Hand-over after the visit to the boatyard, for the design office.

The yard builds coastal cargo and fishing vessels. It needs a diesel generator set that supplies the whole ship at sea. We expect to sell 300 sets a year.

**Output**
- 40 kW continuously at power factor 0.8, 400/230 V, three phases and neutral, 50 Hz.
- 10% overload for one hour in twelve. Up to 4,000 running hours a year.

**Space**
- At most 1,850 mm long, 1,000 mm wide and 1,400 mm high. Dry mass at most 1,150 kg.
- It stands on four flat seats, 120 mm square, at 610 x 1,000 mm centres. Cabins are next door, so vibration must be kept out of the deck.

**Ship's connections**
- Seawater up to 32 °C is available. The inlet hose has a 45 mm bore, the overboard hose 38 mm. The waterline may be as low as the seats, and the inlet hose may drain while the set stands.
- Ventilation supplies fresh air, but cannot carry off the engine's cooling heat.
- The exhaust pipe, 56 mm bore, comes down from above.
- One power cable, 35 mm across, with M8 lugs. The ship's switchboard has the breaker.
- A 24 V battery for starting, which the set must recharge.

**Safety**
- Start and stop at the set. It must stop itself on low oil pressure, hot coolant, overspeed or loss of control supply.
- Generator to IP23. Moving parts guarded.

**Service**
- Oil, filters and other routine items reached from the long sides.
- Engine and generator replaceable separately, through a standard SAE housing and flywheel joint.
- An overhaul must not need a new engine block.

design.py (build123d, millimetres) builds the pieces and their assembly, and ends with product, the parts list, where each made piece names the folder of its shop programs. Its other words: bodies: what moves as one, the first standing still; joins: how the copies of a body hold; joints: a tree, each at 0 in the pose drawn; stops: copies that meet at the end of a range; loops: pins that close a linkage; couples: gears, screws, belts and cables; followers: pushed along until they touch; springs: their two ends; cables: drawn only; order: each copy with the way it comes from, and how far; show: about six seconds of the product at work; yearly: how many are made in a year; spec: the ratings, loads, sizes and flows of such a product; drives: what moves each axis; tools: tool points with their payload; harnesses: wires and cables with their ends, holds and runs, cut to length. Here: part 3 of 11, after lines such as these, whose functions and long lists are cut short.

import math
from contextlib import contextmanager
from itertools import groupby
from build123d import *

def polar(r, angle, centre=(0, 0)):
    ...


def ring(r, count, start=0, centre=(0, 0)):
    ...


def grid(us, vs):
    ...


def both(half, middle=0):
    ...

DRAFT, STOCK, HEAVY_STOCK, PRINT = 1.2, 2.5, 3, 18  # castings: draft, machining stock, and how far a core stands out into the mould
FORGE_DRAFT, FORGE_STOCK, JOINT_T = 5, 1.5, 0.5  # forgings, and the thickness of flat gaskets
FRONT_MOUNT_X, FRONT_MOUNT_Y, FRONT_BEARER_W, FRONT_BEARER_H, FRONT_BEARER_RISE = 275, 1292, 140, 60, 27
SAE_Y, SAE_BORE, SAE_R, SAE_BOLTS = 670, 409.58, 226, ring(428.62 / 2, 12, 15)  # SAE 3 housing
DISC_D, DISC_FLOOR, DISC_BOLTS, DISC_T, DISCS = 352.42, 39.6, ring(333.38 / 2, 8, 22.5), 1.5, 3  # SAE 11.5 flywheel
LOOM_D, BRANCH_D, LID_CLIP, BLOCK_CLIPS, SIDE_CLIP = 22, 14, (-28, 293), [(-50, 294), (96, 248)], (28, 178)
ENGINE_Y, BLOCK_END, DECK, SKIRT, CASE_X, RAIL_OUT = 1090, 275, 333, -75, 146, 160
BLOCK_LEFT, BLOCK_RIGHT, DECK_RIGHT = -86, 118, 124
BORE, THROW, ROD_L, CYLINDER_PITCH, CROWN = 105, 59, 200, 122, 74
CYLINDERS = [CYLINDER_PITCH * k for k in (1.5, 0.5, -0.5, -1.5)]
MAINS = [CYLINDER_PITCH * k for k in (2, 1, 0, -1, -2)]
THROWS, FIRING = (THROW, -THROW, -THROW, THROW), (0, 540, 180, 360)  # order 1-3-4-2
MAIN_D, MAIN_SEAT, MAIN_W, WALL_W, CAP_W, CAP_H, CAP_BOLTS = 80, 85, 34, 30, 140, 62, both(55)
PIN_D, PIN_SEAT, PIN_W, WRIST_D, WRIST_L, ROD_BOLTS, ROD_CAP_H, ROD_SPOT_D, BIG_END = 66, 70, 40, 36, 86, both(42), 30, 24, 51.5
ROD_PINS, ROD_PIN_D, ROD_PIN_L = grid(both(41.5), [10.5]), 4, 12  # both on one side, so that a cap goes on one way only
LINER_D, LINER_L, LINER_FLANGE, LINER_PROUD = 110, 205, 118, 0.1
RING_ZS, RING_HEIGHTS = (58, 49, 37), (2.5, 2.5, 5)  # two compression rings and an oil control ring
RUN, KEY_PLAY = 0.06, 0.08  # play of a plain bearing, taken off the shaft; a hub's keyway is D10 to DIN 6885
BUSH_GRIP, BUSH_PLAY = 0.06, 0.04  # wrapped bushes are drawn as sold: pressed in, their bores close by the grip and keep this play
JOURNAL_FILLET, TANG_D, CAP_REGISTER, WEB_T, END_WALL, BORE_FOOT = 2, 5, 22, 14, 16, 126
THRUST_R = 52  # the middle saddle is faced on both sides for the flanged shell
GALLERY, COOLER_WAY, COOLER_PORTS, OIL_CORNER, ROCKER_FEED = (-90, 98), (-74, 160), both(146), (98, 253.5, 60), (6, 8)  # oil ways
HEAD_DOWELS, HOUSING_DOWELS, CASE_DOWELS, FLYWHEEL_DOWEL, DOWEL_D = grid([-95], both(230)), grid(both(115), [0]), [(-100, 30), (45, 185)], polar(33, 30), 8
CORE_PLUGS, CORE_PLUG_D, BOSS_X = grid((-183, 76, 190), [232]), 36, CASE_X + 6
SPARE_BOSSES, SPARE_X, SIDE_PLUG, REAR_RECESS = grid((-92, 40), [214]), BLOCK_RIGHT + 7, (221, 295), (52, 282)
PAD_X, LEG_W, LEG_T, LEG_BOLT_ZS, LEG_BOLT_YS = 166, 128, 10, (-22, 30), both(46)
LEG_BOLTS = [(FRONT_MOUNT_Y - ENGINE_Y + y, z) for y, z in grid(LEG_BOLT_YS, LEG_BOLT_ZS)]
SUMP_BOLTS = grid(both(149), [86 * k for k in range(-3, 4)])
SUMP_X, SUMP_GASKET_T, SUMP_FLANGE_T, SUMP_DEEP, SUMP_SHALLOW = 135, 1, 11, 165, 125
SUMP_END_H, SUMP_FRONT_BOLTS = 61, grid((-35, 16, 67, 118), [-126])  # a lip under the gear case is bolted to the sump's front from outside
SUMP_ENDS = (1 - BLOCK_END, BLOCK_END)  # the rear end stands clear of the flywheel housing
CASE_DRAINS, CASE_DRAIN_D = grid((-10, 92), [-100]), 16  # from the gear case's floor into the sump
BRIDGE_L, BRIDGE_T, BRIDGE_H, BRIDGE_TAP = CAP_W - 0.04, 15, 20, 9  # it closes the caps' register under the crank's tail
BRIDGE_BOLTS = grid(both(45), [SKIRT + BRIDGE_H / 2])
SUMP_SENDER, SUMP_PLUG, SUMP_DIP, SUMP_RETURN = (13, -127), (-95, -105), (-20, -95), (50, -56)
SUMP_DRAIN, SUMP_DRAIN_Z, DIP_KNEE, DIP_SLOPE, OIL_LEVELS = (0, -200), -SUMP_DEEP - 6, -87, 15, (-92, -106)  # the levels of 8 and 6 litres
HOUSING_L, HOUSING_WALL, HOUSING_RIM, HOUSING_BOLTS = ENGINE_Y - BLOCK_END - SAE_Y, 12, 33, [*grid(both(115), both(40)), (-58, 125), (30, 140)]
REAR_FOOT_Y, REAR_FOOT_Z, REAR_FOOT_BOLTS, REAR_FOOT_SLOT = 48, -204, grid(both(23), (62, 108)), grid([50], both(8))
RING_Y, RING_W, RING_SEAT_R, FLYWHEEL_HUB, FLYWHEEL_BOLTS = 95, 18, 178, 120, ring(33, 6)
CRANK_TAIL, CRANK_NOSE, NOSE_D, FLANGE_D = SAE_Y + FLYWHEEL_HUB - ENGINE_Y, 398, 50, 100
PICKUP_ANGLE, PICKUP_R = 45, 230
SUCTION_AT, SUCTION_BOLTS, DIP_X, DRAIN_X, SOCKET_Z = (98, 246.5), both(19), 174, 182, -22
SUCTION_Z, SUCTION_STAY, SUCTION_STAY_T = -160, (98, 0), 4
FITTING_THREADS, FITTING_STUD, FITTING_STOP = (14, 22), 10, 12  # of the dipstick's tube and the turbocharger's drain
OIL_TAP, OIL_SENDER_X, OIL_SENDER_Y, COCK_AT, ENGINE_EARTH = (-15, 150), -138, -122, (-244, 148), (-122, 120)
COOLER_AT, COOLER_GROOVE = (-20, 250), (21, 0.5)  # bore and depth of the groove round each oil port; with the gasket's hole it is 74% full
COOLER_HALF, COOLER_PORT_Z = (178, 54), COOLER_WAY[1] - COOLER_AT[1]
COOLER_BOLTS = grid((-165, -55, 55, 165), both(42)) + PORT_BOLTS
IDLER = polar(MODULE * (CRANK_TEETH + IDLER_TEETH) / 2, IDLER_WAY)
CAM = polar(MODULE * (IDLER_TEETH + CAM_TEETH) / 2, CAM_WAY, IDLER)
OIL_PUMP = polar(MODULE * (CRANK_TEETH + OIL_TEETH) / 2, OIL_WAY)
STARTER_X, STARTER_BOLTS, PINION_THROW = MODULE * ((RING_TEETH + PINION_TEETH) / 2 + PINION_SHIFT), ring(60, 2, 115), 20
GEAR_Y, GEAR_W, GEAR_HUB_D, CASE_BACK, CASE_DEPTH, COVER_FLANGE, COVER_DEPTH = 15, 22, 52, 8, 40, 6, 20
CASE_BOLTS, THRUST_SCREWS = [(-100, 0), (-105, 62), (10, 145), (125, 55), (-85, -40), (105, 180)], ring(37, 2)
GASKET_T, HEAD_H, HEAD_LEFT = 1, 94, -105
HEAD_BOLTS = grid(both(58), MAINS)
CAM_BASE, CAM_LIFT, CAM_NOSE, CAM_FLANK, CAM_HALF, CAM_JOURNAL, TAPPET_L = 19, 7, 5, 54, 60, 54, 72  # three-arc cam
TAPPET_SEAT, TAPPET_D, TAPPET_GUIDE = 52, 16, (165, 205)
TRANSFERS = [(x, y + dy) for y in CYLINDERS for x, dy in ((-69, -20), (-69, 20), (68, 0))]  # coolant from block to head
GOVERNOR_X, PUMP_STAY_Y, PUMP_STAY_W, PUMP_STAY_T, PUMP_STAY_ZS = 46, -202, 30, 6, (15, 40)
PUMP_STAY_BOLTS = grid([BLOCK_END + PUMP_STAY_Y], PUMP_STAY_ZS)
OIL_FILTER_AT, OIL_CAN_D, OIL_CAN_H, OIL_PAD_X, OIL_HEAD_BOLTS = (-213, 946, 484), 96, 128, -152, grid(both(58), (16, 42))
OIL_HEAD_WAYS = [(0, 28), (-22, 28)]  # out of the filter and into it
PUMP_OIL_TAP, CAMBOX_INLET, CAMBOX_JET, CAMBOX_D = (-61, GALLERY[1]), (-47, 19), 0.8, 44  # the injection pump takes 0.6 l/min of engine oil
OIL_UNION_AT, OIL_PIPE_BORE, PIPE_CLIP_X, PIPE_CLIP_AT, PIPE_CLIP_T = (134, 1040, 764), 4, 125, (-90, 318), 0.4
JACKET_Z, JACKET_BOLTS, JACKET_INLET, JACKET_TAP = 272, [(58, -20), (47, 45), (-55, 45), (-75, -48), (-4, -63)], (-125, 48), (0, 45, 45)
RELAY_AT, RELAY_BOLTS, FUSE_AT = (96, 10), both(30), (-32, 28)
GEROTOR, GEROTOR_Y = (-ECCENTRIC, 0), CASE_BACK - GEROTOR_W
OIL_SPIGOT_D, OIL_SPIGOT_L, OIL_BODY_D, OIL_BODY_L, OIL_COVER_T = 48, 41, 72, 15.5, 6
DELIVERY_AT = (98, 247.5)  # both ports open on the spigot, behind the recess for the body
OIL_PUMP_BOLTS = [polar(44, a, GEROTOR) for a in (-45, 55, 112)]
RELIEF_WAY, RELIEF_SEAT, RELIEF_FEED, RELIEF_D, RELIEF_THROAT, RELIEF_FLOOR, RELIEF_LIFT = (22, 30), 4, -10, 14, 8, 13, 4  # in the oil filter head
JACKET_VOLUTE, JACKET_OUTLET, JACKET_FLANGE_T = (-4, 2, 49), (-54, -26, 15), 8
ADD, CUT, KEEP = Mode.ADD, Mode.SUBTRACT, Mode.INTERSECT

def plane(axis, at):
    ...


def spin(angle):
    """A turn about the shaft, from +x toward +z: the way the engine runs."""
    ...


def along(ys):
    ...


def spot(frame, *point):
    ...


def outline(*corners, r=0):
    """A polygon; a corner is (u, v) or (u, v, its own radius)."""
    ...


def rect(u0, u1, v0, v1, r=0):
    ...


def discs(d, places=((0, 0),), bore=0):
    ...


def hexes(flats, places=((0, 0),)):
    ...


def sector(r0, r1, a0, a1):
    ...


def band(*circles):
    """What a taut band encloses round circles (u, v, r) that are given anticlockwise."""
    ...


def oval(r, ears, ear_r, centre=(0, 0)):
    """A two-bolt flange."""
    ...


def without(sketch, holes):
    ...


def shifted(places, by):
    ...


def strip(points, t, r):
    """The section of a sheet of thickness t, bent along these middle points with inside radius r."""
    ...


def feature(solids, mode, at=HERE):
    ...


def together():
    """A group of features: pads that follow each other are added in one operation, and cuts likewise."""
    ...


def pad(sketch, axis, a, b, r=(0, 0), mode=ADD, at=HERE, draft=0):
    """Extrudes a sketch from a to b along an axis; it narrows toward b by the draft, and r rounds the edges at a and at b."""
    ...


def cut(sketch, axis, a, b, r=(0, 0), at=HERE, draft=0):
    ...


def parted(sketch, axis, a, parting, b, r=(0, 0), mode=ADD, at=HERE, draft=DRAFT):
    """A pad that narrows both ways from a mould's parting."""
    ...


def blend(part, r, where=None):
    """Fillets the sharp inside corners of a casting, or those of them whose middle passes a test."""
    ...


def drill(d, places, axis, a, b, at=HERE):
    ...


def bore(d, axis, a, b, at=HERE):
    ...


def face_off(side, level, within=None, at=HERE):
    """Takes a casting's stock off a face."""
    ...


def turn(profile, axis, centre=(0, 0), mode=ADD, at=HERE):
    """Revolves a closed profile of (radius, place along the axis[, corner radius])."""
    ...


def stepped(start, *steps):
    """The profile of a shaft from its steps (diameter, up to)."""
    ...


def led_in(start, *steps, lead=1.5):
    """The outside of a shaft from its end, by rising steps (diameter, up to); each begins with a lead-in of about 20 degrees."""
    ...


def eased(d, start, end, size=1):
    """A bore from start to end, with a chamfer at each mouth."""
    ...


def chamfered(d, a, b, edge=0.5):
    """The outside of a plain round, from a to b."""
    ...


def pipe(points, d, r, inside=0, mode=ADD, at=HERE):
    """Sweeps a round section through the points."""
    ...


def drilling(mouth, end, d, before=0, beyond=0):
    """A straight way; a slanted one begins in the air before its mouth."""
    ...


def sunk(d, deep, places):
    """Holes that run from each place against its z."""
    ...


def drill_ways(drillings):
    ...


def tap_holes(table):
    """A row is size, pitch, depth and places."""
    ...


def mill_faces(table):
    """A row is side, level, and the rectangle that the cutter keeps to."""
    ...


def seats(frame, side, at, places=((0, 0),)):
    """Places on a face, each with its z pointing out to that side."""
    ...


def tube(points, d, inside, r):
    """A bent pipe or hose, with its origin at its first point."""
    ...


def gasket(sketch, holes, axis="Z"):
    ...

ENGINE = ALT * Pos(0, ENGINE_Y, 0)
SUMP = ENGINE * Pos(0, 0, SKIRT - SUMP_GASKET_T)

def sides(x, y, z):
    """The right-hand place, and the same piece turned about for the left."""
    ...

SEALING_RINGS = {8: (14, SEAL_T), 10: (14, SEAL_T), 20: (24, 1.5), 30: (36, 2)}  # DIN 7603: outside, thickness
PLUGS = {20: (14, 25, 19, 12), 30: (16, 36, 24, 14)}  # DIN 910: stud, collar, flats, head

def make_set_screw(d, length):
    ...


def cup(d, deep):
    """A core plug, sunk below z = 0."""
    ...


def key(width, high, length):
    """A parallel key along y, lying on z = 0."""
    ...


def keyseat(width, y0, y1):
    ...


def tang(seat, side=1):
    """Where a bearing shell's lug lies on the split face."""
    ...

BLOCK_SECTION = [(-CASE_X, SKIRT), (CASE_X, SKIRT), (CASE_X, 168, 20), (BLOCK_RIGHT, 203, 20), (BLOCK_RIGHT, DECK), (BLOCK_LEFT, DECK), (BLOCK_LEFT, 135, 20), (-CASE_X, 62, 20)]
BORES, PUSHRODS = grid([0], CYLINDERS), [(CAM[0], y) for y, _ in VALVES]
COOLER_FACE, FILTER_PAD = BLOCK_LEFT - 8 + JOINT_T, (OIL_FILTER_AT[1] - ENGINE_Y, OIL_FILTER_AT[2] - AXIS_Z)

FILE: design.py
COOLER_MOUTHS, FILTER_MOUTHS = [(COOLER_AT[0] + y, COOLER_WAY[1]) for y in COOLER_PORTS], shifted(OIL_HEAD_WAYS, FILTER_PAD)
RELIEF_DUMP = shifted([RELIEF_WAY], FILTER_PAD)[0]
FILTER_WAY = [Vector(OIL_PAD_X, *FILTER_MOUTHS[1]), Vector(COOLER_WAY[0] + 3, *COOLER_MOUTHS[0])]
CROSS_WAY = drilling((COOLER_WAY[0], OIL_CORNER[1], COOLER_WAY[1]), OIL_CORNER, 11, 24)
DELIVERY_WAY = drilling((*DELIVERY_AT, OIL_PUMP[1]), OIL_CORNER, 11, -22, 4)
GALLERY_PLUGS = [*seats(Pos(), "+Y", BLOCK_END, (GALLERY, COOLER_WAY)), Plane(CROSS_WAY[0], z_dir=CROSS_WAY[0] - CROSS_WAY[1]).location]
GALLERY_TAPS = [(OIL_SENDER_Y, GALLERY[1]), PUMP_OIL_TAP]
CAM_FEEDS, IDLER_FEED_R, SHELL_FEEDS = [y - 2 for y in MAINS[::2]], 13, (55, 135)
OIL_WAYS = [
    # sump to pump, and on to the cooler
    drilling((*SUCTION_AT, SKIRT), (*SUCTION_AT, OIL_PUMP[1]), 15), DELIVERY_WAY, CROSS_WAY,
    drilling(GALLERY_PLUGS[1].position, (COOLER_WAY[0], *COOLER_MOUTHS[1]), 12),
    # cooler to filter, and on to the main gallery
    drilling(*FILTER_WAY, 11, 10), drilling((OIL_PAD_X, *FILTER_MOUTHS[0]), (GALLERY[0], FILTER_MOUTHS[0][0], GALLERY[1]), 11, 7),
    drilling(GALLERY_PLUGS[0].position, (GALLERY[0], MAINS[-1] - 6, GALLERY[1]), 14),
    # to the main bearings, the sender, the injection pump and the idler
    *(drilling((-4, y, 0), (GALLERY[0], y, GALLERY[1]), 6, -38) for y in MAINS), *(drilling((OIL_SENDER_X, *tap), (GALLERY[0], *tap), 5) for tap in GALLERY_TAPS),
    drilling((IDLER[0] - IDLER_FEED_R, BLOCK_END, IDLER[1]), (GALLERY[0], BLOCK_END - 22, GALLERY[1]), 4, 3),
    # from three main bearings to the camshaft, and from there to the turbocharger and the head
    *(drilling((0, y, 0), (CAM[0], y, CAM[1]), 5, -41) for y in CAM_FEEDS), drilling((BOSS_X, OIL_TAP[0] - 1.5, OIL_TAP[1]), (100, CAM_FEEDS[1], OIL_TAP[1]), 5),
    drilling((CAM[0], CAM_FEEDS[0], DECK), (CAM[0], CAM_FEEDS[0], CAM[1]), 5),
]
BLOCK_BORES = [  # liners, crankshaft, camshaft, oil pump, core plugs and the cooler's ports
    *sunk(LINER_D, DECK - BORE_FOOT, seats(Pos(), "+Z", DECK, BORES)), *sunk(LINER_FLANGE, 6, seats(Pos(), "+Z", DECK, BORES)),
    *sunk(MAIN_SEAT, 2 * BLOCK_END, seats(Pos(), "+Y", BLOCK_END)), *sunk(FLANGE_D + 6, END_WALL, seats(Pos(), "-Y", -BLOCK_END)),
    *sunk(CAM_JOURNAL, 2 * BLOCK_END, seats(Pos(), "+Y", BLOCK_END, [CAM])), *sunk(OIL_SPIGOT_D, OIL_SPIGOT_L + 1, seats(Pos(), "+Y", BLOCK_END, [OIL_PUMP])),
    *sunk(OIL_BODY_D + 1, OIL_BODY_L + 0.3, seats(Pos(), "+Y", BLOCK_END, shifted([GEROTOR], OIL_PUMP))),
    *sunk(CORE_PLUG_D, 8, seats(Pos(), "+X", BLOCK_RIGHT + 7, CORE_PLUGS)), *sunk(13, COOLER_WAY[0] + 7 - COOLER_FACE, seats(Pos(), "-X", COOLER_FACE, COOLER_MOUTHS)),
]
BLOCK_DOWELS = [*seats(Pos(), "+Z", DECK, HEAD_DOWELS), *seats(Pos(), "-Y", -BLOCK_END, HOUSING_DOWELS), *seats(Pos(), "+Y", BLOCK_END, CASE_DOWELS)]
BLOCK_REAMED = [*sunk(DOWEL_D, 9, BLOCK_DOWELS), *(drilling((*at, TAPPET_GUIDE[1]), (*at, TAPPET_GUIDE[0]), TAPPET_D, 0, 2) for at in PUSHRODS)]
BLOCK_HOLES = [  # a centre, and ways for the oil that runs back
    *sunk(16, 8, seats(Pos(), "-Y", -BLOCK_END, [(0, DECK - 28)])), *sunk(7, 18, seats(Pos(), "-X", OIL_PAD_X, [RELIEF_DUMP])),
    *(drilling((CAM[0] + 8, y, TAPPET_GUIDE[0]), (CAM[0] + 8, y, TAPPET_GUIDE[1]), 12, 0, 1) for y in CYLINDERS),
]
JACKET_DRAIN = drilling((BOSS_X, COCK_AT[0], COCK_AT[1] - 3), (56, COCK_AT[0], 184), 6)
RELAY_HOLES = shifted(grid(RELAY_BOLTS, [0]), RELAY_AT)
BLOCK_FACES = [
    ("-Z", SKIRT, None), ("+Z", DECK, None), ("-Y", -BLOCK_END, None), ("+Y", BLOCK_END, None), ("-X", -PAD_X, None), ("+X", PAD_X, None),
    ("+X", BOSS_X, (-280, 137, -30, 200)), ("-X", OIL_PAD_X, (-230, 110, 0, 70)), ("-X", COOLER_FACE, (-220, 180, 143, 310)),
    *(("-X", OIL_SENDER_X, (*both(25, y), 83, 130)) for y, _ in GALLERY_TAPS), ("+X", SPARE_X, (140, 250, 270, 325)),
]
BLOCK_THREADS = [
    (14, 2, 42, seats(Pos(), "+Z", DECK, HEAD_BOLTS)), (14, 2, 34, seats(Pos(), "-Z", 0, grid(CAP_BOLTS, MAINS))),
    (8, 1.25, 15, seats(Pos(), "-Z", SKIRT, SUMP_BOLTS)), (6, 1, 16, seats(Pos(), "-Z", SKIRT, shifted(grid(SUCTION_BOLTS, [0]), SUCTION_AT))), (8, 1.25, 20, seats(Pos(), "-Z", SKIRT, [SUCTION_STAY])),
    (12, 1.75, 21, seats(Pos(), "-Y", -BLOCK_END, HOUSING_BOLTS)), (6, 1, 12, seats(Pos(), "-Y", -BLOCK_END, BLOCK_CLIPS)),
    (8, 1.25, 16, seats(Pos(), "+Y", BLOCK_END, CASE_BOLTS + shifted(THRUST_SCREWS, CAM) + shifted(OIL_PUMP_BOLTS, OIL_PUMP))),
    (8, 1.25, 14, seats(Pos(), "+Y", BLOCK_END, shifted(JACKET_BOLTS, (0, JACKET_Z)))), (12, 1.75, 22, seats(Pos(), "+Y", BLOCK_END, [IDLER])),
    (12, 1.75, 23, seats(Pos(), "-X", -PAD_X, LEG_BOLTS)), (12, 1.75, 23, seats(Pos(), "+X", PAD_X, LEG_BOLTS)),
    (8, 1.25, 12, seats(Pos(), "-X", OIL_PAD_X, shifted(OIL_HEAD_BOLTS, FILTER_PAD) + PUMP_STAY_BOLTS)), (8, 1.25, 14, seats(Pos(), "-X", COOLER_FACE, shifted(COOLER_BOLTS, COOLER_AT))),
    (10, 1, 14, seats(Pos(), "-X", OIL_SENDER_X, GALLERY_TAPS)), (10, 1, 13, seats(Pos(), "+X", BOSS_X, [OIL_TAP])),
    (16, 1.5, 14, seats(Pos(), "+X", BOSS_X, [COCK_AT])), (8, 1.25, 22, seats(Pos(), "+X", BOSS_X, [ENGINE_EARTH])), (6, 1, 12, seats(Pos(), "+X", BOSS_X, [SIDE_CLIP, FUSE_AT, *RELAY_HOLES])),
    (16, 1.5, 10, GALLERY_PLUGS[:2]), (16, 1.5, 10, GALLERY_PLUGS[2:]), (6, 1, 13, seats(Pos(), "+X", PIPE_CLIP_X, [PIPE_CLIP_AT])),
    (6, 1, 9, seats(Pos(), "+X", SPARE_X, SPARE_BOSSES)), (20, 1.5, 19, seats(Pos(), "+X", SPARE_X, [SIDE_PLUG])),
]


def cooler_window(y=0, z=0):
    return rect(*both(140, y), *both(15, z - 10), 10)


def crankcase_core():
    inner, floor, wall = BLOCK_END - END_WALL, SKIRT - HEAVY_STOCK, both(WALL_W / 2)
    corner, cam_rib = (OIL_CORNER[0], OIL_CORNER[2]), strip([(0, 0), CAM], 16, 0)
    bay = outline((8 - CASE_X, SKIRT - PRINT), (CASE_X - 8, SKIRT - PRINT), (CASE_X - 8, 165, 18), (66, 165, 6), (66, 140, 6), (-70, 140, 6), (8 - CASE_X, 58, 14))
    walls = sorted([*both(inner), *(y for web in MAINS[1:4] for y in both(WEB_T / 2, web))])
    with BuildPart() as part, together():
        pad(rect(*both(CASE_X - 8), SKIRT - PRINT, floor), "Y", *both(inner))
        for span in zip(walls[::2], walls[1::2]):
            pad(bay, "Y", *span, r=(5, 5))
        # bearing saddles and camshaft bosses
        cut(outline((-84, floor), (84, floor), (84, 30, 20), (60, 60, 20), (-60, 60, 20), (-84, 30, 20)) + strip([(-4, 0), GALLERY], 18, 0), "Y", *wall, at=along(MAINS))
        cut(discs(2 * THRUST_R), "Y", *both(WALL_W / 2 + HEAVY_STOCK))
        cut(band((*CAM, 39), (CASE_X, CAM[1] + 10, 39)) + cam_rib, "Y", *wall, at=along(MAINS[::2]))
        # bosses round the oil ways, the oil pump and blind threads
        cut(band((*GALLERY, 12), (*polar(20, 140, GALLERY), 15)), "Y", *both(inner))
        cut(outline((-CASE_X, 22), (-80, 90), (-100, 112), (-CASE_X, 62)), "Y", FILTER_MOUTHS[0][0] - 11, MAINS[3])
        cut(strip([(p.X, p.Z) for p in FILTER_WAY], 22, 0), "Y", *both(12, FILTER_MOUTHS[1][0]))
        cut(discs(64, [OIL_PUMP]) + rect(70, CASE_X, floor, OIL_PUMP[1] + 20), "Y", MAINS[0] - WALL_W / 2, inner)
        cut(strip([(corner[0], 0), corner, COOLER_WAY], 24, 4) + band((*IDLER, 15), (*GALLERY, 13)), "Y", OIL_CORNER[1] - 12, inner)
        cut(band((corner[0], 0, 12), (*corner, 12)), "Y", DELIVERY_AT[1] - 12, inner)
        cut(discs(28, HOUSING_BOLTS), "Y", -inner, 16 - inner)
        cut(discs(20, CASE_BOLTS), "Y", inner - 10, inner)
        cut(discs(22, [OIL_TAP]), "X", 112, CASE_X)
        cut(discs(24, [SUCTION_STAY]), "Z", floor, SKIRT + 29)
        pad(discs(22, [(18 - CASE_X, RELIEF_DUMP[1])]), "Y", RELIEF_DUMP[0] - 8, RELIEF_DUMP[0] + 10)
        pad(rect(*both(CAP_W / 2 - HEAVY_STOCK), SKIRT - PRINT, -HEAVY_STOCK) + discs(MAIN_SEAT - 2 * HEAVY_STOCK) + discs(CAM_JOURNAL - 2 * HEAVY_STOCK, [CAM]), "Y", *both(BLOCK_END + PRINT))
        pad(discs(LINER_D - 2 * HEAVY_STOCK, BORES), "Z", BORE_FOOT, DECK + PRINT)
    return part.part


def jacket_core():
    plan, barrels = rect(-78, 74, -256, 256, 30), discs(126, BORES)
    with BuildPart() as part, together():
        pad(without(plan, barrels), "Z", 175, 278, r=(3, 0))
        pad(without(plan, barrels + [f for x, y in HEAD_BOLTS for f in rect(*both(60, x), *both(15, y))]), "Z", 278, DECK - 16)
        pad(discs(10, TRANSFERS), "Z", DECK - 16, DECK + PRINT)
        pad(discs(2 * JACKET_OUTLET[2], shifted([JACKET_OUTLET[:2]], (0, JACKET_Z))), "Y", 244, BLOCK_END + PRINT)
        pad(cooler_window(*COOLER_AT), "X", COOLER_FACE - PRINT, -77)
    return part.part


def pushrod_core():
    with BuildPart() as part:
        pad(without(rect(81, BLOCK_RIGHT - 8, -256, 262, 6), rect(70, CAM[0] + 8, *both(8, CAM_FEEDS[0]), 6)), "Z", TAPPET_GUIDE[1], DECK - 16, r=(3, 3))
        pad(discs(20, PUSHRODS), "Z", DECK - 16, DECK + PRINT)
        pad(discs(CORE_PLUG_D - 2 * STOCK, CORE_PLUGS), "X", BLOCK_RIGHT - 8, BLOCK_RIGHT + PRINT)
    return part.part


def rough_cylinder_block():
    ends, stock = both(BLOCK_END + HEAVY_STOCK), HEAVY_STOCK
    with BuildPart() as part:
        pad(outline(*BLOCK_SECTION), "Y", *ends)
        pad(rect(*both(RAIL_OUT), SKIRT - stock, SKIRT + 20) + rect(HEAD_LEFT, DECK_RIGHT, DECK - 18, DECK + stock), "Y", *ends)
        blend(part, 4)
        pad(outline(*((p[0] + math.copysign(5, p[0]), *p[1:]) for p in BLOCK_SECTION[:4]), (BLOCK_RIGHT + 5, 270), (BLOCK_RIGHT, 275), (0, 275), (0, 190), (BLOCK_LEFT, 190),
                    (BLOCK_LEFT - 5, 185), (BLOCK_LEFT - 5, 137, 20), (-CASE_X - 5, 64, 20)), "Y", -6, 6, at=along(MAINS))  # ribs
        blend(part, 2, lambda p: p.X > 0)
        with together():
            pad(strip([(10, 50), (122, 140)], 10, 0) + strip([(122, 140), (234, 50)], 10, 0) + rect(-244, 244, 44, 54), "X", CASE_X - 1, CASE_X + 4)
            pad(rect(*both(LEG_W / 2, FRONT_MOUNT_Y - ENGINE_Y), -40, 48, 8), "X", *both(PAD_X + stock))
            pad(rect(*both(68, FILTER_PAD[0]), FILTER_PAD[1] + 6, FILTER_PAD[1] + 52, 8), "X", OIL_PAD_X - stock, 0)
            pad(rect(*both(PUMP_STAY_W / 2 + 2, PUMP_STAY_BOLTS[0][0]), PUMP_STAY_ZS[0] - 12, PUMP_STAY_ZS[1] + 10, 8), "X", OIL_PAD_X - stock, 0)
            pad(rect(*both(COOLER_HALF[0], COOLER_AT[0]), *both(COOLER_HALF[1], COOLER_AT[1]), 12), "X", COOLER_FACE - stock, 0)
            pad(discs(26, [OIL_TAP, COCK_AT, ENGINE_EARTH, SIDE_CLIP, FUSE_AT]) + rect(*both(38, RELAY_AT[0]), *both(12, RELAY_AT[1]), 6), "X", 0, BOSS_X + stock)
            pad(discs(50, CORE_PLUGS), "X", 0, BLOCK_RIGHT + 7, r=(0, 3))
            pad(discs(24, GALLERY_TAPS), "X", OIL_SENDER_X - stock, GALLERY[0])
            pad(discs(28), "Z", -24, 0, at=GALLERY_PLUGS[2:])
        blend(part, 3, lambda p: any(math.dist((p.Y, p.Z), boss) < 26 for boss in CORE_PLUGS) if p.X > 0 else -220 < p.Y < 130 or p.Z > 130 and 0 < p.Y < 170)
        with together():
            pad(band((*SPARE_BOSSES[1], 9), (*CORE_PLUGS[1], 20)) + discs(18, SPARE_BOSSES[:1]), "X", 0, SPARE_X)
            pad(discs(16, [PIPE_CLIP_AT]), "X", 0, PIPE_CLIP_X)
            pad([Pos(*COOLER_AT) * face for face in cooler_flange()], "X", COOLER_FACE - stock, 0)  # with the pads of its oil ports
            pad(rect(-BLOCK_END + 8, -56, 286, 295, 4), "X", 0, BLOCK_RIGHT + 4, r=(0, 2))  # rib under the deck
            pad(rect(150, SIDE_PLUG[0] + 18, SIDE_PLUG[1] - 15, DECK - 16, 6), "X", 0, SPARE_X + stock, r=(0, 2))
            pipe([FILTER_WAY[0] * 0.8 + FILTER_WAY[1] * 0.2, FILTER_WAY[1]], 22, 0)  # the wall swells round the oil way from the cooler
        for core in (crankcase_core(), jacket_core(), pushrod_core()):
            add(core, mode=CUT)
        with together():
            drill(OIL_SPIGOT_D - 2 * stock, [OIL_PUMP], "Y", BLOCK_END - OIL_SPIGOT_L - 1 + stock, ends[1])
            cut(rect(*both(26, REAR_RECESS[0]), *both(12, REAR_RECESS[1]), 11), "Y", ends[0], 2 - BLOCK_END, r=(0, 1.5))
            pad(discs(18, shifted(OIL_HEAD_BOLTS, FILTER_PAD) + PUMP_STAY_BOLTS), "X", -CASE_X + 6, OIL_PAD_X + 22)  # backing of blind threads
            pad(discs(18, [ENGINE_EARTH, FUSE_AT, *RELAY_HOLES]), "X", BOSS_X - 31, CASE_X)
            pad(discs(16, [PIPE_CLIP_AT]), "X", PIPE_CLIP_X - 20, BLOCK_RIGHT)
            pad(discs(18, shifted(COOLER_BOLTS, COOLER_AT)), "X", BLOCK_LEFT, COOLER_FACE + 22)
            for side in (-1, 1):
                pad(discs(24, LEG_BOLTS), "X", side * (PAD_X - 34), side * CASE_X)
    return part.part


def make_cylinder_block():
    with BuildPart() as part:
        add(rough_cylinder_block())
        with together():
            mill_faces(BLOCK_FACES)
            cut(rect(*both(CAP_W / 2), SKIRT, 0), "Y", *both(BLOCK_END))  # register of the main caps
            cut(rect(*both(THRUST_R + 1), WALL_W / 2, WALL_W), "Z", SKIRT, THRUST_R + 1, at=sides(0, 0, 0))
            drill(TANG_D, tang(MAIN_SEAT), "Z", 0, TANG_D, at=along(MAINS))
            drill_ways(BLOCK_BORES)
            drill_ways(BLOCK_REAMED + BLOCK_HOLES)
            drill_ways([*OIL_WAYS, JACKET_DRAIN])
            turn([(0, 0), (5.5, 0), (0, 2)], "Z", mode=CUT, at=[Plane(DELIVERY_WAY[1], z_dir=DELIVERY_WAY[1] - DELIVERY_WAY[0]).location])  # the drill's point
            tap_holes(BLOCK_THREADS)
    return part.part


def make_gallery_plug():
    return make_set_screw(16, 8)


def make_core_plug():
    return cup(CORE_PLUG_D, 8)


def make_camshaft_plug():
    return cup(CAM_JOURNAL, 11)


def make_engine_plate():
    with BuildPart() as part:
        pad(rect(-86, 86, -12, 12, 2), "X", 0, 0.5)
    return part.part


LINER_OUTSIDE = [*led_in(-LINER_L, (LINER_D + 0.04, -6)), (LINER_FLANGE / 2 - 0.1, -6), (LINER_FLANGE / 2 - 0.1, LINER_PROUD)]


def make_liner():
    with BuildPart() as part:
        turn([*LINER_OUTSIDE, (BORE / 2, LINER_PROUD), *eased(BORE, 0, -LINER_L)[2:]], "Z")
    return part.part


def rough_main_cap():
    half, foot = CAP_W / 2, -CAP_H - STOCK
    right = [(34, 4 - CAP_H, 6), (40, foot, 3), (half - 1, foot, 3), (half - 1, -CAP_REGISTER, 4), (half + STOCK, 4 - CAP_REGISTER, 3), (half + STOCK, STOCK)]
    with BuildPart() as part:
        pad(outline(*right, *((-x, *rest) for x, *rest in right[::-1])), "Y", *both(WALL_W / 2 + STOCK), draft=DRAFT)
        cut(discs(MAIN_SEAT - 2 * STOCK), "Y", WALL_W / 2 + STOCK, -WALL_W / 2 - STOCK, draft=DRAFT)
    return part.part


def make_main_cap():
    with BuildPart() as part:
        add(rough_main_cap())
        pad(rect(*both(CAP_W / 2), *both(WALL_W / 2)), "Z", -CAP_H, 0, mode=KEEP)
        bore(MAIN_SEAT, "Y", *both(WALL_W / 2))
        drill(TANG_D, tang(MAIN_SEAT, -1), "Z", -TANG_D, 0)
        drill(15, grid(CAP_BOLTS, [0]), "Z", -CAP_H, 0)
    return part.part


def half_shell(d, seat, wide, flange=0, feeds=()):
    with BuildPart() as part:
        pad(sector(d / 2 - 1, seat / 2, 0, 180), "Y", *both(wide / 2))
        pad(discs(TANG_D - 0.1, tang(seat)), "Z", 0, TANG_D - 0.2)
        if flange:
            pad(sector(d / 2 + 1.5, seat / 2 + 6, 0, 180), "Y", 0, flange, at=along((wide / 2, -wide / 2 - flange)))
        bore(d, "Y", *both(wide))
        if feeds:
            bore(d + 2.4, "Y", -3, 3)
            bore(5, "X", 0, seat, at=[spin(angle) for angle in feeds])
    return part.part


def make_main_shell():
    return half_shell(MAIN_D, MAIN_SEAT, WALL_W, 0, SHELL_FEEDS)


def make_thrust_shell():
    return half_shell(MAIN_D, MAIN_SEAT, WALL_W, (MAIN_W - WALL_W) / 2 - 0.1, SHELL_FEEDS)


def make_rod_shell():
    return half_shell(PIN_D, PIN_SEAT, PIN_W - 6)


CRANKS = [Pos(0, y, 0) * spin(0 if throw > 0 else 180) for y, throw in zip(CYLINDERS, THROWS)]
CRANK_WAYS = [drilling(spot(crank, 0, -2, THROW + 38), spot(crank, 0, CYLINDER_PITCH / 2 + 2, -45), 6) for crank in CRANKS]
CRANK_FRONT = [*led_in(CRANK_NOSE, (NOSE_D + 0.05, BLOCK_END + GEAR_Y)), (31, BLOCK_END + GEAR_Y), (31, MAINS[0] + MAIN_W / 2, JOURNAL_FILLET)]
CRANK_KEY_YS, CRANK_KEY_Z = (BLOCK_END + GEAR_Y + 2, BLOCK_END + GEAR_Y + 92), NOSE_D / 2 - 5.5
CRANK_THREADS = [(12, 1.75, 28, seats(Pos(), "-Y", CRANK_TAIL, FLYWHEEL_BOLTS)), (16, 2, 40, seats(Pos(), "+Y", CRANK_NOSE))]
CRANK_FLANGE = led_in(CRANK_TAIL, (FLANGE_D - 0.02, MAINS[-1]))
CRANK_DOWEL, CRANK_CENTRE = seats(Pos(), "-Y", CRANK_TAIL, [FLYWHEEL_DOWEL]), sunk(10, 12, seats(Pos(), "-Y", CRANK_TAIL))

def journal_cut(d, y, wide, reach=170):
    """What is turned away round a journal, between its cheeks."""
    low, high = both(wide / 2, y)
    return [(reach, low), ((d - RUN) / 2, low, JOURNAL_FILLET), ((d - RUN) / 2, high, JOURNAL_FILLET), (reach, high)]


CRANK_CUTS = [*(journal_cut(MAIN_D, y, MAIN_W) for y in MAINS[1:]), journal_cut(MAIN_D, MAINS[0] + 5, MAIN_W + 10),
              [(0, CRANK_NOSE + 5), (0, CRANK_NOSE), *CRANK_FRONT, (60, CRANK_FRONT[-1][1]), (60, CRANK_NOSE + 5)],
              [(0, CRANK_TAIL - 8), (0, CRANK_TAIL), *CRANK_FLANGE, (60, MAINS[-1]), (60, CRANK_TAIL - 8)]]


def gabled(low, high):
    """Flat faces of a forging fall away by 3 degrees toward both dies."""
    return outline((-90, low + 4.8), (0, low), (90, low + 4.8), (90, high - 4.8), (0, high), (-90, high - 4.8))


def rough_crank_web():
    half = (CYLINDER_PITCH - MAIN_W - PIN_W) / 4 + STOCK + 1
    with BuildPart() as part:
        pad(band((0, 0, 50), (0, THROW, 42)) + sector(20, 95, 205, 335), "Y", -half, half)
        pad(gabled(-half, half), "Z", -110, 110, mode=KEEP)
        pad(gabled(-94.8, 110), "Y", -half, half, mode=KEEP)
    return part.part


def rough_crankshaft():
    web, middle = rough_crank_web(), (CYLINDER_PITCH - MAIN_W + PIN_W) / 4
    with BuildPart() as part:
        feature([web], ADD, [crank * Pos(0, y, 0) for crank in CRANKS for y in both(middle)])
        with together():
            pad(discs(PIN_D + 2 * STOCK, [(0, THROW)]), "Y", *both(middle), at=CRANKS)
            pad(discs(MAIN_D + 2 * STOCK), "Y", *both(MAIN_W / 2), at=along(MAINS))
            turn([(0, CRANK_TAIL - 4), (FLANGE_D / 2 + STOCK, CRANK_TAIL - 4), (FLANGE_D / 2 + STOCK, MAINS[-1] - 15), (MAIN_D / 2, MAINS[-1] - 9), (0, MAINS[-1] - 9)], "Y")
            turn([(0, MAINS[0]), (MAIN_D / 2 + STOCK, MAINS[0]), (MAIN_D / 2 + STOCK, MAINS[0] + 18), (31 + STOCK, MAINS[0] + 27), (31 + STOCK, BLOCK_END + GEAR_Y + 1),
                  (NOSE_D / 2 + STOCK, BLOCK_END + GEAR_Y + 7), (NOSE_D / 2 + STOCK, CRANK_NOSE + 4), (0, CRANK_NOSE + 4)], "Y")
        pad(gabled(CRANK_TAIL - 4, CRANK_NOSE + 4), "Z", -110, 110, mode=KEEP)
    return part.part


def make_crankshaft():
    with BuildPart() as part:
        add(rough_crankshaft())
        with together():
            for profile in CRANK_CUTS:
                turn(profile, "Y", mode=CUT)
            for crank in CRANKS:
                turn(journal_cut(PIN_D, 0, PIN_W), "Y", (0, THROW), CUT, [crank])
            drill_ways(CRANK_WAYS + CRANK_CENTRE + sunk(DOWEL_D, 9, CRANK_DOWEL))
            cut(keyseat(14, *CRANK_KEY_YS), "Z", CRANK_KEY_Z, NOSE_D)
            tap_holes(CRANK_THREADS)
    return part.part


def make_crank_key():
    return key(14, 9, 90)


PISTON_SKIRT, GROOVE_R, BOWL, BOWL_D, BOWL_DEEP = -36, BORE / 2 - 4.7, (-8, 0), 58, 20  # compression 17 to 1
PISTON_R, LAND_R, CROWN_R = ((BORE - play) / 2 for play in (0.2, 0.5, 0.7))  # at full load skirt, lands and crown gain 0.16, 0.3 and 0.45 on the liner
RING_GROOVES, SCRAPER_HOLES = [(z, z + high + 0.1) for z, high in zip(RING_ZS, RING_HEIGHTS)], grid(both(8), [RING_ZS[2] + RING_HEIGHTS[2] / 2])


def piston_hollow():
    side = [(23, -21.5, 5), (29, -35, 6), (43, -14, 30), (43, 14, 30), (29, 35, 6), (23, 21.5, 5)]
    with BuildPart() as part:
        pad(outline(*side, *((-x, -y, r) for x, y, r in side)), "Z", PISTON_SKIRT - STOCK, 42, r=(0, 3), draft=2)
    return part.part


def rough_piston():
    with BuildPart() as part:
        pad(discs(BORE + 7.5), "Z", PISTON_SKIRT - STOCK, CROWN + STOCK, r=(0, 3), draft=DRAFT)
        add(piston_hollow(), mode=CUT)
    return part.part


def make_piston():
    with BuildPart() as part:
        add(rough_piston())
        pad(discs(2 * PISTON_R), "Z", PISTON_SKIRT, CROWN, mode=KEEP)
        for radius, z in ((LAND_R, RING_ZS[2]), (CROWN_R, RING_ZS[0])):
            cut(discs(BORE + 2, bore=2 * radius), "Z", z, CROWN)
        for flanks in RING_GROOVES:
            cut(discs(BORE + 2, bore=2 * GROOVE_R), "Z", *flanks)
        drill(2.5, SCRAPER_HOLES, "X", -BORE, BORE)  # scraped oil runs back inside
        cut(discs(BOWL_D, [BOWL]), "Z", CROWN - BOWL_DEEP, CROWN, r=(9, 0))  # combustion bowl
        bore(95, "Z", PISTON_SKIRT, PISTON_SKIRT + 9)
        bore(WRIST_D, "Y", -BORE, BORE)
        bore(WRIST_D + 2, "Y", -0.8, 0.8, at=along(both(WRIST_L / 2 + 1)))
    return part.part


def make_piston_ring():
    with BuildPart() as part:
        pad(sector(BORE / 2 - 4.4, BORE / 2 - 0.02, 0.3, 359.7), "Z", 0, RING_HEIGHTS[0])
    return part.part


def make_oil_ring():
    """Two narrow lands scrape the liner; the oil between them runs in through the slots."""
    high = RING_HEIGHTS[2]
    with BuildPart() as part:
        pad(sector(BORE / 2 - 4, BORE / 2 - 0.02, 0.3, 359.7), "Z", 0, high)
        cut(discs(BORE + 2, bore=BORE - 3), "Z", 0.8, high - 0.8)
        cut(rect(BORE / 4, BORE, -10, 10), "Z", *both(0.6, high / 2), at=[Rot(0, 0, 45 * k + 22.5) for k in range(8)])
    return part.part


WRIST_GROUND = WRIST_D - 0.02
WRIST_OUTSIDE, WRIST_BORE = chamfered(WRIST_GROUND, 0, WRIST_L), 20


def make_wrist_pin():
    with BuildPart() as part:
        turn([(WRIST_BORE / 2, 0), *WRIST_OUTSIDE, (WRIST_BORE / 2, WRIST_L)], "Y")
    return part.part


def make_pin_circlip():
    with BuildPart() as part:
        pad(sector(WRIST_D / 2 - 2.5, WRIST_D / 2 + 1, 110, 430), "Y", -0.75, 0.75)
    return part.part


ROD_W, EYE_W, EYE_D, EYE_OIL_D = PIN_W - 0.3, 36, 58, 5


def forged(sketch, wide, r=0):
    parted(sketch, "Y", -wide / 2, 0, wide / 2, (r, r), draft=FORGE_DRAFT)


def forged_half_eye(body, side):
    """A big end's half with its body; side is 1 for the rod and -1 for the cap."""
    hollow = discs(PIN_SEAT - 7) + rect(-60, 60, *sorted((-3.5 * side, -60 * side)))
    forged(without(body, hollow), 26)
    forged(without(discs(91), hollow), ROD_W + 2 * FORGE_STOCK)


def rough_connecting_rod():
    with BuildPart() as part:
        forged_half_eye(outline((-BIG_END, -5), (BIG_END, -5), (BIG_END, 30, 6), (22, 52, 25), (16, ROD_L - 20), (-16, ROD_L - 20), (-22, 52, 25), (-BIG_END, 30, 6)), 1)
        forged(discs(EYE_D, [(0, ROD_L)]), EYE_W + 2 * FORGE_STOCK, 1.5)
        blend(part, 3)
        for side in (-1, 1):
            cut(band((0, 66, 13), (0, ROD_L - 44, 9)), "Y", 13 * side, 4 * side, r=(0, 4), draft=7)
    return part.part


def make_connecting_rod():
    with BuildPart() as part:
        add(rough_connecting_rod())
        pad(rect(-60, 60, *both(ROD_W / 2)), "Z", 0, ROD_L + 40, mode=KEEP)
        with together():
            for side, level in zip(("-Y", "+Y"), both(EYE_W / 2)):
                face_off(side, level, discs(64, [(0, ROD_L)]))
            cut(discs(PIN_SEAT) + discs(WRIST_D + 4, [(0, ROD_L)]), "Y", *both(PIN_W))
            drill(TANG_D, tang(PIN_SEAT), "Z", 0, TANG_D)
            drill(10, grid(ROD_BOLTS, [0]), "Z", 0, 23)
            drill(ROD_PIN_D, ROD_PINS, "Z", 0, ROD_PIN_L / 2 + 2)
            bore(EYE_OIL_D, "Z", ROD_L, ROD_L + EYE_D)  # catches oil for the wrist pin
    return part.part


def rough_rod_cap():
    with BuildPart() as part:
        forged_half_eye(rect(*both(BIG_END), -ROD_CAP_H - 3.5, 10, 3), -1)
        blend(part, 3)
    return part.part


def make_rod_cap():
    with BuildPart() as part:
        add(rough_rod_cap())
        pad(rect(-60, 60, *both(ROD_W / 2)), "Z", -60, 0, mode=KEEP)
        bore(PIN_SEAT, "Y", *both(PIN_W))
        drill(TANG_D, tang(PIN_SEAT, -1), "Z", -TANG_D, 0)
        drill(ROD_PIN_D, ROD_PINS, "Z", -ROD_PIN_L / 2 - 2, 0)
        for x in ROD_BOLTS:
            turn(stepped(-60, (ROD_SPOT_D, -ROD_CAP_H), (10.2, 0)), "Z", (x, 0), CUT)
    return part.part


def make_small_end_bush():
    with BuildPart() as part:
        pad(discs(WRIST_D + 4 + BUSH_GRIP, bore=WRIST_GROUND + BUSH_PLAY + BUSH_GRIP), "Y", 0, EYE_W)
        drill(EYE_OIL_D, [(0, EYE_W / 2)], "Z", 0, EYE_D)
    return part.part


SUMP_ELBOWS = [([(SUMP_X - 10, *at), (x, *at), (x, at[0], SOCKET_Z)], r, d, inside) for x, at, r, d, inside in ((DIP_X, SUMP_DIP, 24, 22, 8), (DRAIN_X, SUMP_RETURN, 17, 30, 15))]
SUMP_SOCKETS = [drilling(path[2], Vector(path[2]) - (0, 0, FITTING_STUD + 2.5), d) for (path, *_), d in zip(SUMP_ELBOWS, FITTING_THREADS)]
SUMP_THREADS = [(8, 1.25, 15, seats(SUMP.inverse() * ENGINE, "+Y", BLOCK_END, SUMP_FRONT_BOLTS))]
SUMP_INLETS = sunk(CASE_DRAIN_D, 10, seats(SUMP.inverse() * ENGINE, "+Y", BLOCK_END, CASE_DRAINS))


def dip_point(z):
    """Where the dipstick, sloping out of its elbow, reaches this level in the sump."""
    return Vector(DIP_X - (DIP_KNEE - z) / math.tan(math.radians(DIP_SLOPE)), SUMP_DIP[0], z)


def sump_tub(wall):
    end = BLOCK_END - 2 - wall
    side = outline((-end, 0), (-end, wall - SUMP_DEEP, 32 - wall), (-80, wall - SUMP_DEEP, 200), (end, wall - SUMP_SHALLOW, 32 - wall), (end, 0), (end, 70, 32), (-end, 70, 32))
    pad(side, "X", *both(SUMP_X - wall), r=(22 - wall, 22 - wall))


def sump_core():
    with BuildPart() as part:
        sump_tub(7)
        split(bisect_by=plane("Z", PRINT), keep=Keep.BOTTOM)
        cut(discs(18), "Z", -27, 0, r=(3, 0), at=[place for *_, places in SUMP_THREADS for place in places])  # bosses round the blind threads
        for (path, r, _, inside), lower in zip(SUMP_ELBOWS, ([dip_point(DIP_KNEE - 14), dip_point(DIP_KNEE)], SUMP_ELBOWS[1][0][:2])):
            pipe([*lower, Vector(path[2]) + (0, 0, 8)], inside, r)
    return part.part


def rough_sump():
    with BuildPart() as part:
        sump_tub(0)
        split(bisect_by=plane("Z", 0), keep=Keep.BOTTOM)
        pad(rect(*both(RAIL_OUT + 5), *both(BLOCK_END + 5)), "Z", -SUMP_FLANGE_T, HEAVY_STOCK)
        blend(part, 3)
        pad(rect(*both(RAIL_OUT), SUMP_ENDS[0] - HEAVY_STOCK, SUMP_ENDS[1] + HEAVY_STOCK, 8), "Z", -SUMP_DEEP - 1, HEAVY_STOCK, mode=KEEP)
        with together():
            pad(rect(*both(SUMP_X - 3), -SUMP_END_H, 0, 6), "Y", 0, BLOCK_END + HEAVY_STOCK)  # front face
            pad(discs(34, [SUMP_SENDER]), "X", -SUMP_X - 6 - STOCK, 0)
            pad(discs(62, [SUMP_PLUG]), "X", 0, SUMP_X + 6 + STOCK)
            pad(discs(48, [SUMP_DRAIN]), "Z", 3 - SUMP_DEEP, SUMP_DRAIN_Z - STOCK, draft=DRAFT)
            for path, r, d, _ in SUMP_ELBOWS:
                pipe([*path[:2], Vector(path[2]) + (0, 0, STOCK)], d, r)
        blend(part, 3, lambda p: p.Z < SOCKET_Z and abs(p.Y) < MAINS[0])
        pad(strip([(SUMP_X - 4, SUMP_DIP[0] - 72), (DIP_X - 4, SUMP_DIP[0] - 6)], 6, 0), "Z", -55, -41)  # stay of the dipstick's elbow
        add(sump_core(), mode=CUT)
    return part.part


def make_sump():
    with BuildPart() as part:
        add(rough_sump())
        with together():
            face_off("+Z", 0)
            face_off("-X", -SUMP_X - 6, discs(36, [SUMP_SENDER]))
            face_off("+X", SUMP_X + 6, discs(64, [SUMP_PLUG]))
            face_off("-Z", SUMP_DRAIN_Z)
            for path, _, d, _ in SUMP_ELBOWS:
                face_off("+Z", SOCKET_Z, discs(d + 2, [path[2][:2]]))
            drill_ways(SUMP_SOCKETS)
            mill_faces([(side, end, None) for side, end in zip(("-Y", "+Y"), SUMP_ENDS)])
            tap_holes(SUMP_THREADS)
            drill_ways(SUMP_INLETS)
            drill(12, [SUMP_SENDER], "X", -SUMP_X - 6, 0)
            drill(30, [SUMP_PLUG], "X", 0, SUMP_X + 6)
            drill(30, [SUMP_DRAIN], "Z", SUMP_DRAIN_Z, 10 - SUMP_DEEP)
            drill(9, SUMP_BOLTS, "Z", -SUMP_FLANGE_T, 0)
    return part.part


def make_sump_gasket():  # it runs round under the bridge piece, and ends against the gear case's gasket; 1.2 thick, squeezed to 1
    openings = rect(*both(SUMP_X - 7), *both(BLOCK_END - 9), 15) + rect(*both(CAP_W / 2), 0, BLOCK_END) + discs(9, SUMP_BOLTS)
    with BuildPart() as part:
        pad(without(rect(*both(RAIL_OUT), *both(BLOCK_END), 5), openings), "Z", *both(0.6, SUMP_GASKET_T / 2))
    return part.part


def make_bridge_piece():  # its ends are bedded in sealant; it stays in the block when the sump comes off
    with BuildPart() as part:
        pad(rect(*both(BRIDGE_L / 2), 0, BRIDGE_H), "Y", 0, BRIDGE_T)
        drill(6, shifted(BRIDGE_BOLTS, (0, -SKIRT)), "Y", 0, BRIDGE_TAP)
    return part.part


def plug(d):
    (stud, collar, flats, head), (seal, thick) = PLUGS[d], SEALING_RINGS[d]
    with BuildPart() as part:
        turn(stepped(-stud, (d, 0), (collar, 4)), "Z")
        pad(discs(seal), "Z", -thick, 0)
        pad(hexes(flats), "Z", 4, head)
    return part.part


def tube_fitting(d, inside, thread, flats, nut_flats):
    """A stud coupling to DIN 2353; its nut swages a cutting ring onto the tube."""
    with BuildPart() as part:
        turn(stepped(-FITTING_STUD, (thread, 0), (flats - 1, FITTING_STOP)), "Z")
        pad(hexes(flats), "Z", 1.5, FITTING_STOP - 3)
        pad(hexes(nut_flats), "Z", FITTING_STOP, FITTING_STOP + 15)
        turn(stepped(-FITTING_STUD, (inside, FITTING_STOP), (d - 0.04, FITTING_STOP + 15)), "Z", mode=CUT)
    return part.part


def make_dipstick_fitting():
    return tube_fitting(10, 8, FITTING_THREADS[0], 19, 19)


def make_drain_fitting():
    return tube_fitting(18, 15, FITTING_THREADS[1], 27, 32)


def make_casing_plug():
    return plug(30)


COCK_PATH = [*(spot(ENGINE, CASE_X + x, *COCK_AT) for x in (36, 84)), (250, 805, 570), (276, 812, 490), (274, 816, 434)]


def make_drain_hose():
    return tube(COCK_PATH, 17, 12, 30)


def make_drain_cock():
    with BuildPart() as part:
        turn(stepped(-12, (16, 0), (17, 30), (12.4, 42)), "Z")
        pad(hexes(22), "Z", 0, 10)
        pad(discs(8, [(0, 21)]), "Y", -16, 0)
        pad(rect(-4, 4, 12, 40, 2), "Y", -19, -16)
        bore(7, "Z", 26, 42)
    return part.part


SUCTION_PATH = [(*SUCTION_AT, SKIRT - JOINT_T), (*SUCTION_AT, SUCTION_Z), (0, -110, SUCTION_Z), (0, -110, -212)]


def make_suction_pipe():
    return tube(SUCTION_PATH, 18, 15, 36)


def make_suction_stay():  # holds the pipe to the middle bulkhead
    x, top, foot = SUCTION_STAY[0], SKIRT - SUCTION_STAY_T / 2, SUCTION_Z + 9 + SUCTION_STAY_T / 2
    with BuildPart() as part:
        pad(strip([(x + 14, top), (x - 24, top), (48, foot), (16, foot)], SUCTION_STAY_T, 5), "Y", -12, 12)
        drill(9, [SUCTION_STAY], "Z", SKIRT - SUCTION_STAY_T, SKIRT)
    return part.part


def make_oil_strainer():
    with BuildPart() as part:
        turn([(0, -14), (42, -14), (42, -6), (12, 0), (12, 10), (9, 10), (9, 0), (7.5, 0), (7.5, -2), (40, -8), (40, -13), (0, -13)], "Z")
        drill(8, ring(28, 12) + ring(14, 6), "Z", -14, -12)
    return part.part


HOUSING_FLOOR, HOUSING_FACE, STARTER_HOLES = HOUSING_L - HOUSING_WALL, HOUSING_L - JOINT_T, shifted(STARTER_BOLTS, (STARTER_X, 0))
HOUSING_BORE = [(SAE_BORE / 2, -PRINT), (SAE_BORE / 2, 90), (200, 120), (182, HOUSING_FLOOR), *eased(FLANGE_D + 25, HOUSING_FLOOR, HOUSING_L + PRINT)[:3]]  # SAE 3 housing
PICKUP_SEAT = seats(spin(PICKUP_ANGLE), "+X", PICKUP_R, [(RING_Y + RING_W / 2, 0)])
HOUSING_FACES = [("-Y", 0, None), ("+Y", HOUSING_FACE, None), ("-X", -SAE_R, (0, 96, -210, -76)), ("+X", SAE_R, (0, 96, -210, -76))]
HOUSING_THREADS = [(10, 1.5, 24, seats(Pos(), "-Y", 0, SAE_BOLTS)), (10, 1.5, 18, seats(Pos(), "+Y", HOUSING_FACE, STARTER_HOLES)), (16, 1.5, 34, PICKUP_SEAT),
                   *((10, 1.5, 22, seats(Pos(), side, level, shifted(REAR_FOOT_BOLTS, (REAR_FOOT_Y, REAR_FOOT_Z)))) for side, level, _ in HOUSING_FACES[2:])]


def timing_window(more=0):
    return rect(*both(12 + more, TIMING_MARK_Y), *both(15 + more), 3 + more)


def housing_core():
    with BuildPart() as part:
        turn([(0, -PRINT - STOCK), *((r - STOCK, y - STOCK) for r, y in HOUSING_BORE), (0, HOUSING_BORE[-1][1] - STOCK)], "Y", at=[spin(-90)])
        turn([(0, HOUSING_RIM), (SAE_R - HOUSING_WALL, HOUSING_RIM, 6), (SAE_R - HOUSING_WALL, 82, 12), (190, 112), (0, 112)], "Y", at=[spin(-90)])
        pad(discs(80, [(STARTER_X, 0)]), "Y", 86, HOUSING_L - 14, r=(20, 0))
        pad(discs(80 - 2 * STOCK, [(STARTER_X, 0)]), "Y", HOUSING_L - 14, HOUSING_L + PRINT)
    return part.part


def rough_flywheel_housing():
    front = HOUSING_FACE + HEAVY_STOCK
    pocket = without(rect(100, SAE_R - 18, REAR_FOOT_Z + 10, -60), discs(2 * SAE_R + 6))[0]
    with BuildPart() as part:
        turn([(0, -HEAVY_STOCK), (SAE_R, -HEAVY_STOCK), (SAE_R, 88, 20), (212, 128, 20), (187, front), (0, front)], "Y", at=[spin(-90)])
        pad(rect(*both(40, REAR_FOOT_Y), REAR_FOOT_Z, REAR_FOOT_Z + 122, 5), "X", *both(SAE_R + STOCK))
        cut([pocket.fillet_2d(5, pocket.vertices())], "Y", -40, -5, at=[Pos(0, REAR_FOOT_Y, 0) * s * Pos(0, y, 0) for s in sides(0, 0, 0) for y in (0, 45)])  # the feet are cored out to a web
        pad(discs(104, [(STARTER_X, 0)]), "Y", 68, front, r=(42, 0))
        pad(oval(53, STARTER_HOLES, 14, (STARTER_X, 0)), "Y", HOUSING_L - 18, front)
        pad(discs(30), "Z", -30, STOCK, at=PICKUP_SEAT)
        add(housing_core(), mode=CUT)
        cut(timing_window(), "X", -SAE_R, -SAE_BORE / 2)
        blend(part, 2, lambda p: p.Z < -80 and p.Y < 90)
        blend(part, 2, lambda p: (p - PICKUP_SEAT[0].position).length < 22)
    return part.part


def make_flywheel_housing():
    with BuildPart() as part:
        add(rough_flywheel_housing())
        mill_faces(HOUSING_FACES)
        face_off("+Z", 0, discs(40), PICKUP_SEAT)
        turn([(0, -PRINT), *HOUSING_BORE, (0, HOUSING_BORE[-1][1])], "Y", mode=CUT, at=[spin(-90)])
        drill(80, [(STARTER_X, 0)], "Y", HOUSING_L - 14, HOUSING_L)
        cut(discs(13.5, HOUSING_BOLTS) + discs(6.6, BRIDGE_BOLTS) + discs(DOWEL_D, HOUSING_DOWELS), "Y", HOUSING_FLOOR, HOUSING_L)
        tap_holes(HOUSING_THREADS)
    return part.part


def make_timing_bung():
    with BuildPart() as part:
        pad(timing_window(0.4), "X", 0, 6, r=(0, 1.5))
    return part.part


def make_housing_gasket():
    rim = outline((-CASE_X, SKIRT), (CASE_X, SKIRT), (CASE_X, 115), (100, 160), (-80, 160), (-CASE_X, 62), r=10)
    return gasket(rim, discs(FLANGE_D + 27) + discs(13.5, HOUSING_BOLTS) + discs(6.6, BRIDGE_BOLTS) + discs(DOWEL_D + 0.5, HOUSING_DOWELS), "Y")


FLYWHEEL_R, FLYWHEEL_FACE, TIMING_MARK_Y = 187, DISC_FLOOR - 7, 64
FLYWHEEL_BACK = [(15, RING_Y), (150, RING_Y, 10), (150, DISC_FLOOR), (DISC_D / 2, DISC_FLOOR), (DISC_D / 2, FLYWHEEL_FACE)]  # SAE 11.5 flywheel
FLYWHEEL_FRONT = [(FLYWHEEL_R, RING_Y), *led_in(RING_Y + RING_W, (2 * RING_SEAT_R + 0.09, RING_Y))[::-1], (70, RING_Y + RING_W), (62, FLYWHEEL_HUB + 6),
                  *eased(FLANGE_D, FLYWHEEL_HUB + 6, FLYWHEEL_HUB)[:2], (FLANGE_D / 2, FLYWHEEL_HUB), (15, FLYWHEEL_HUB)]
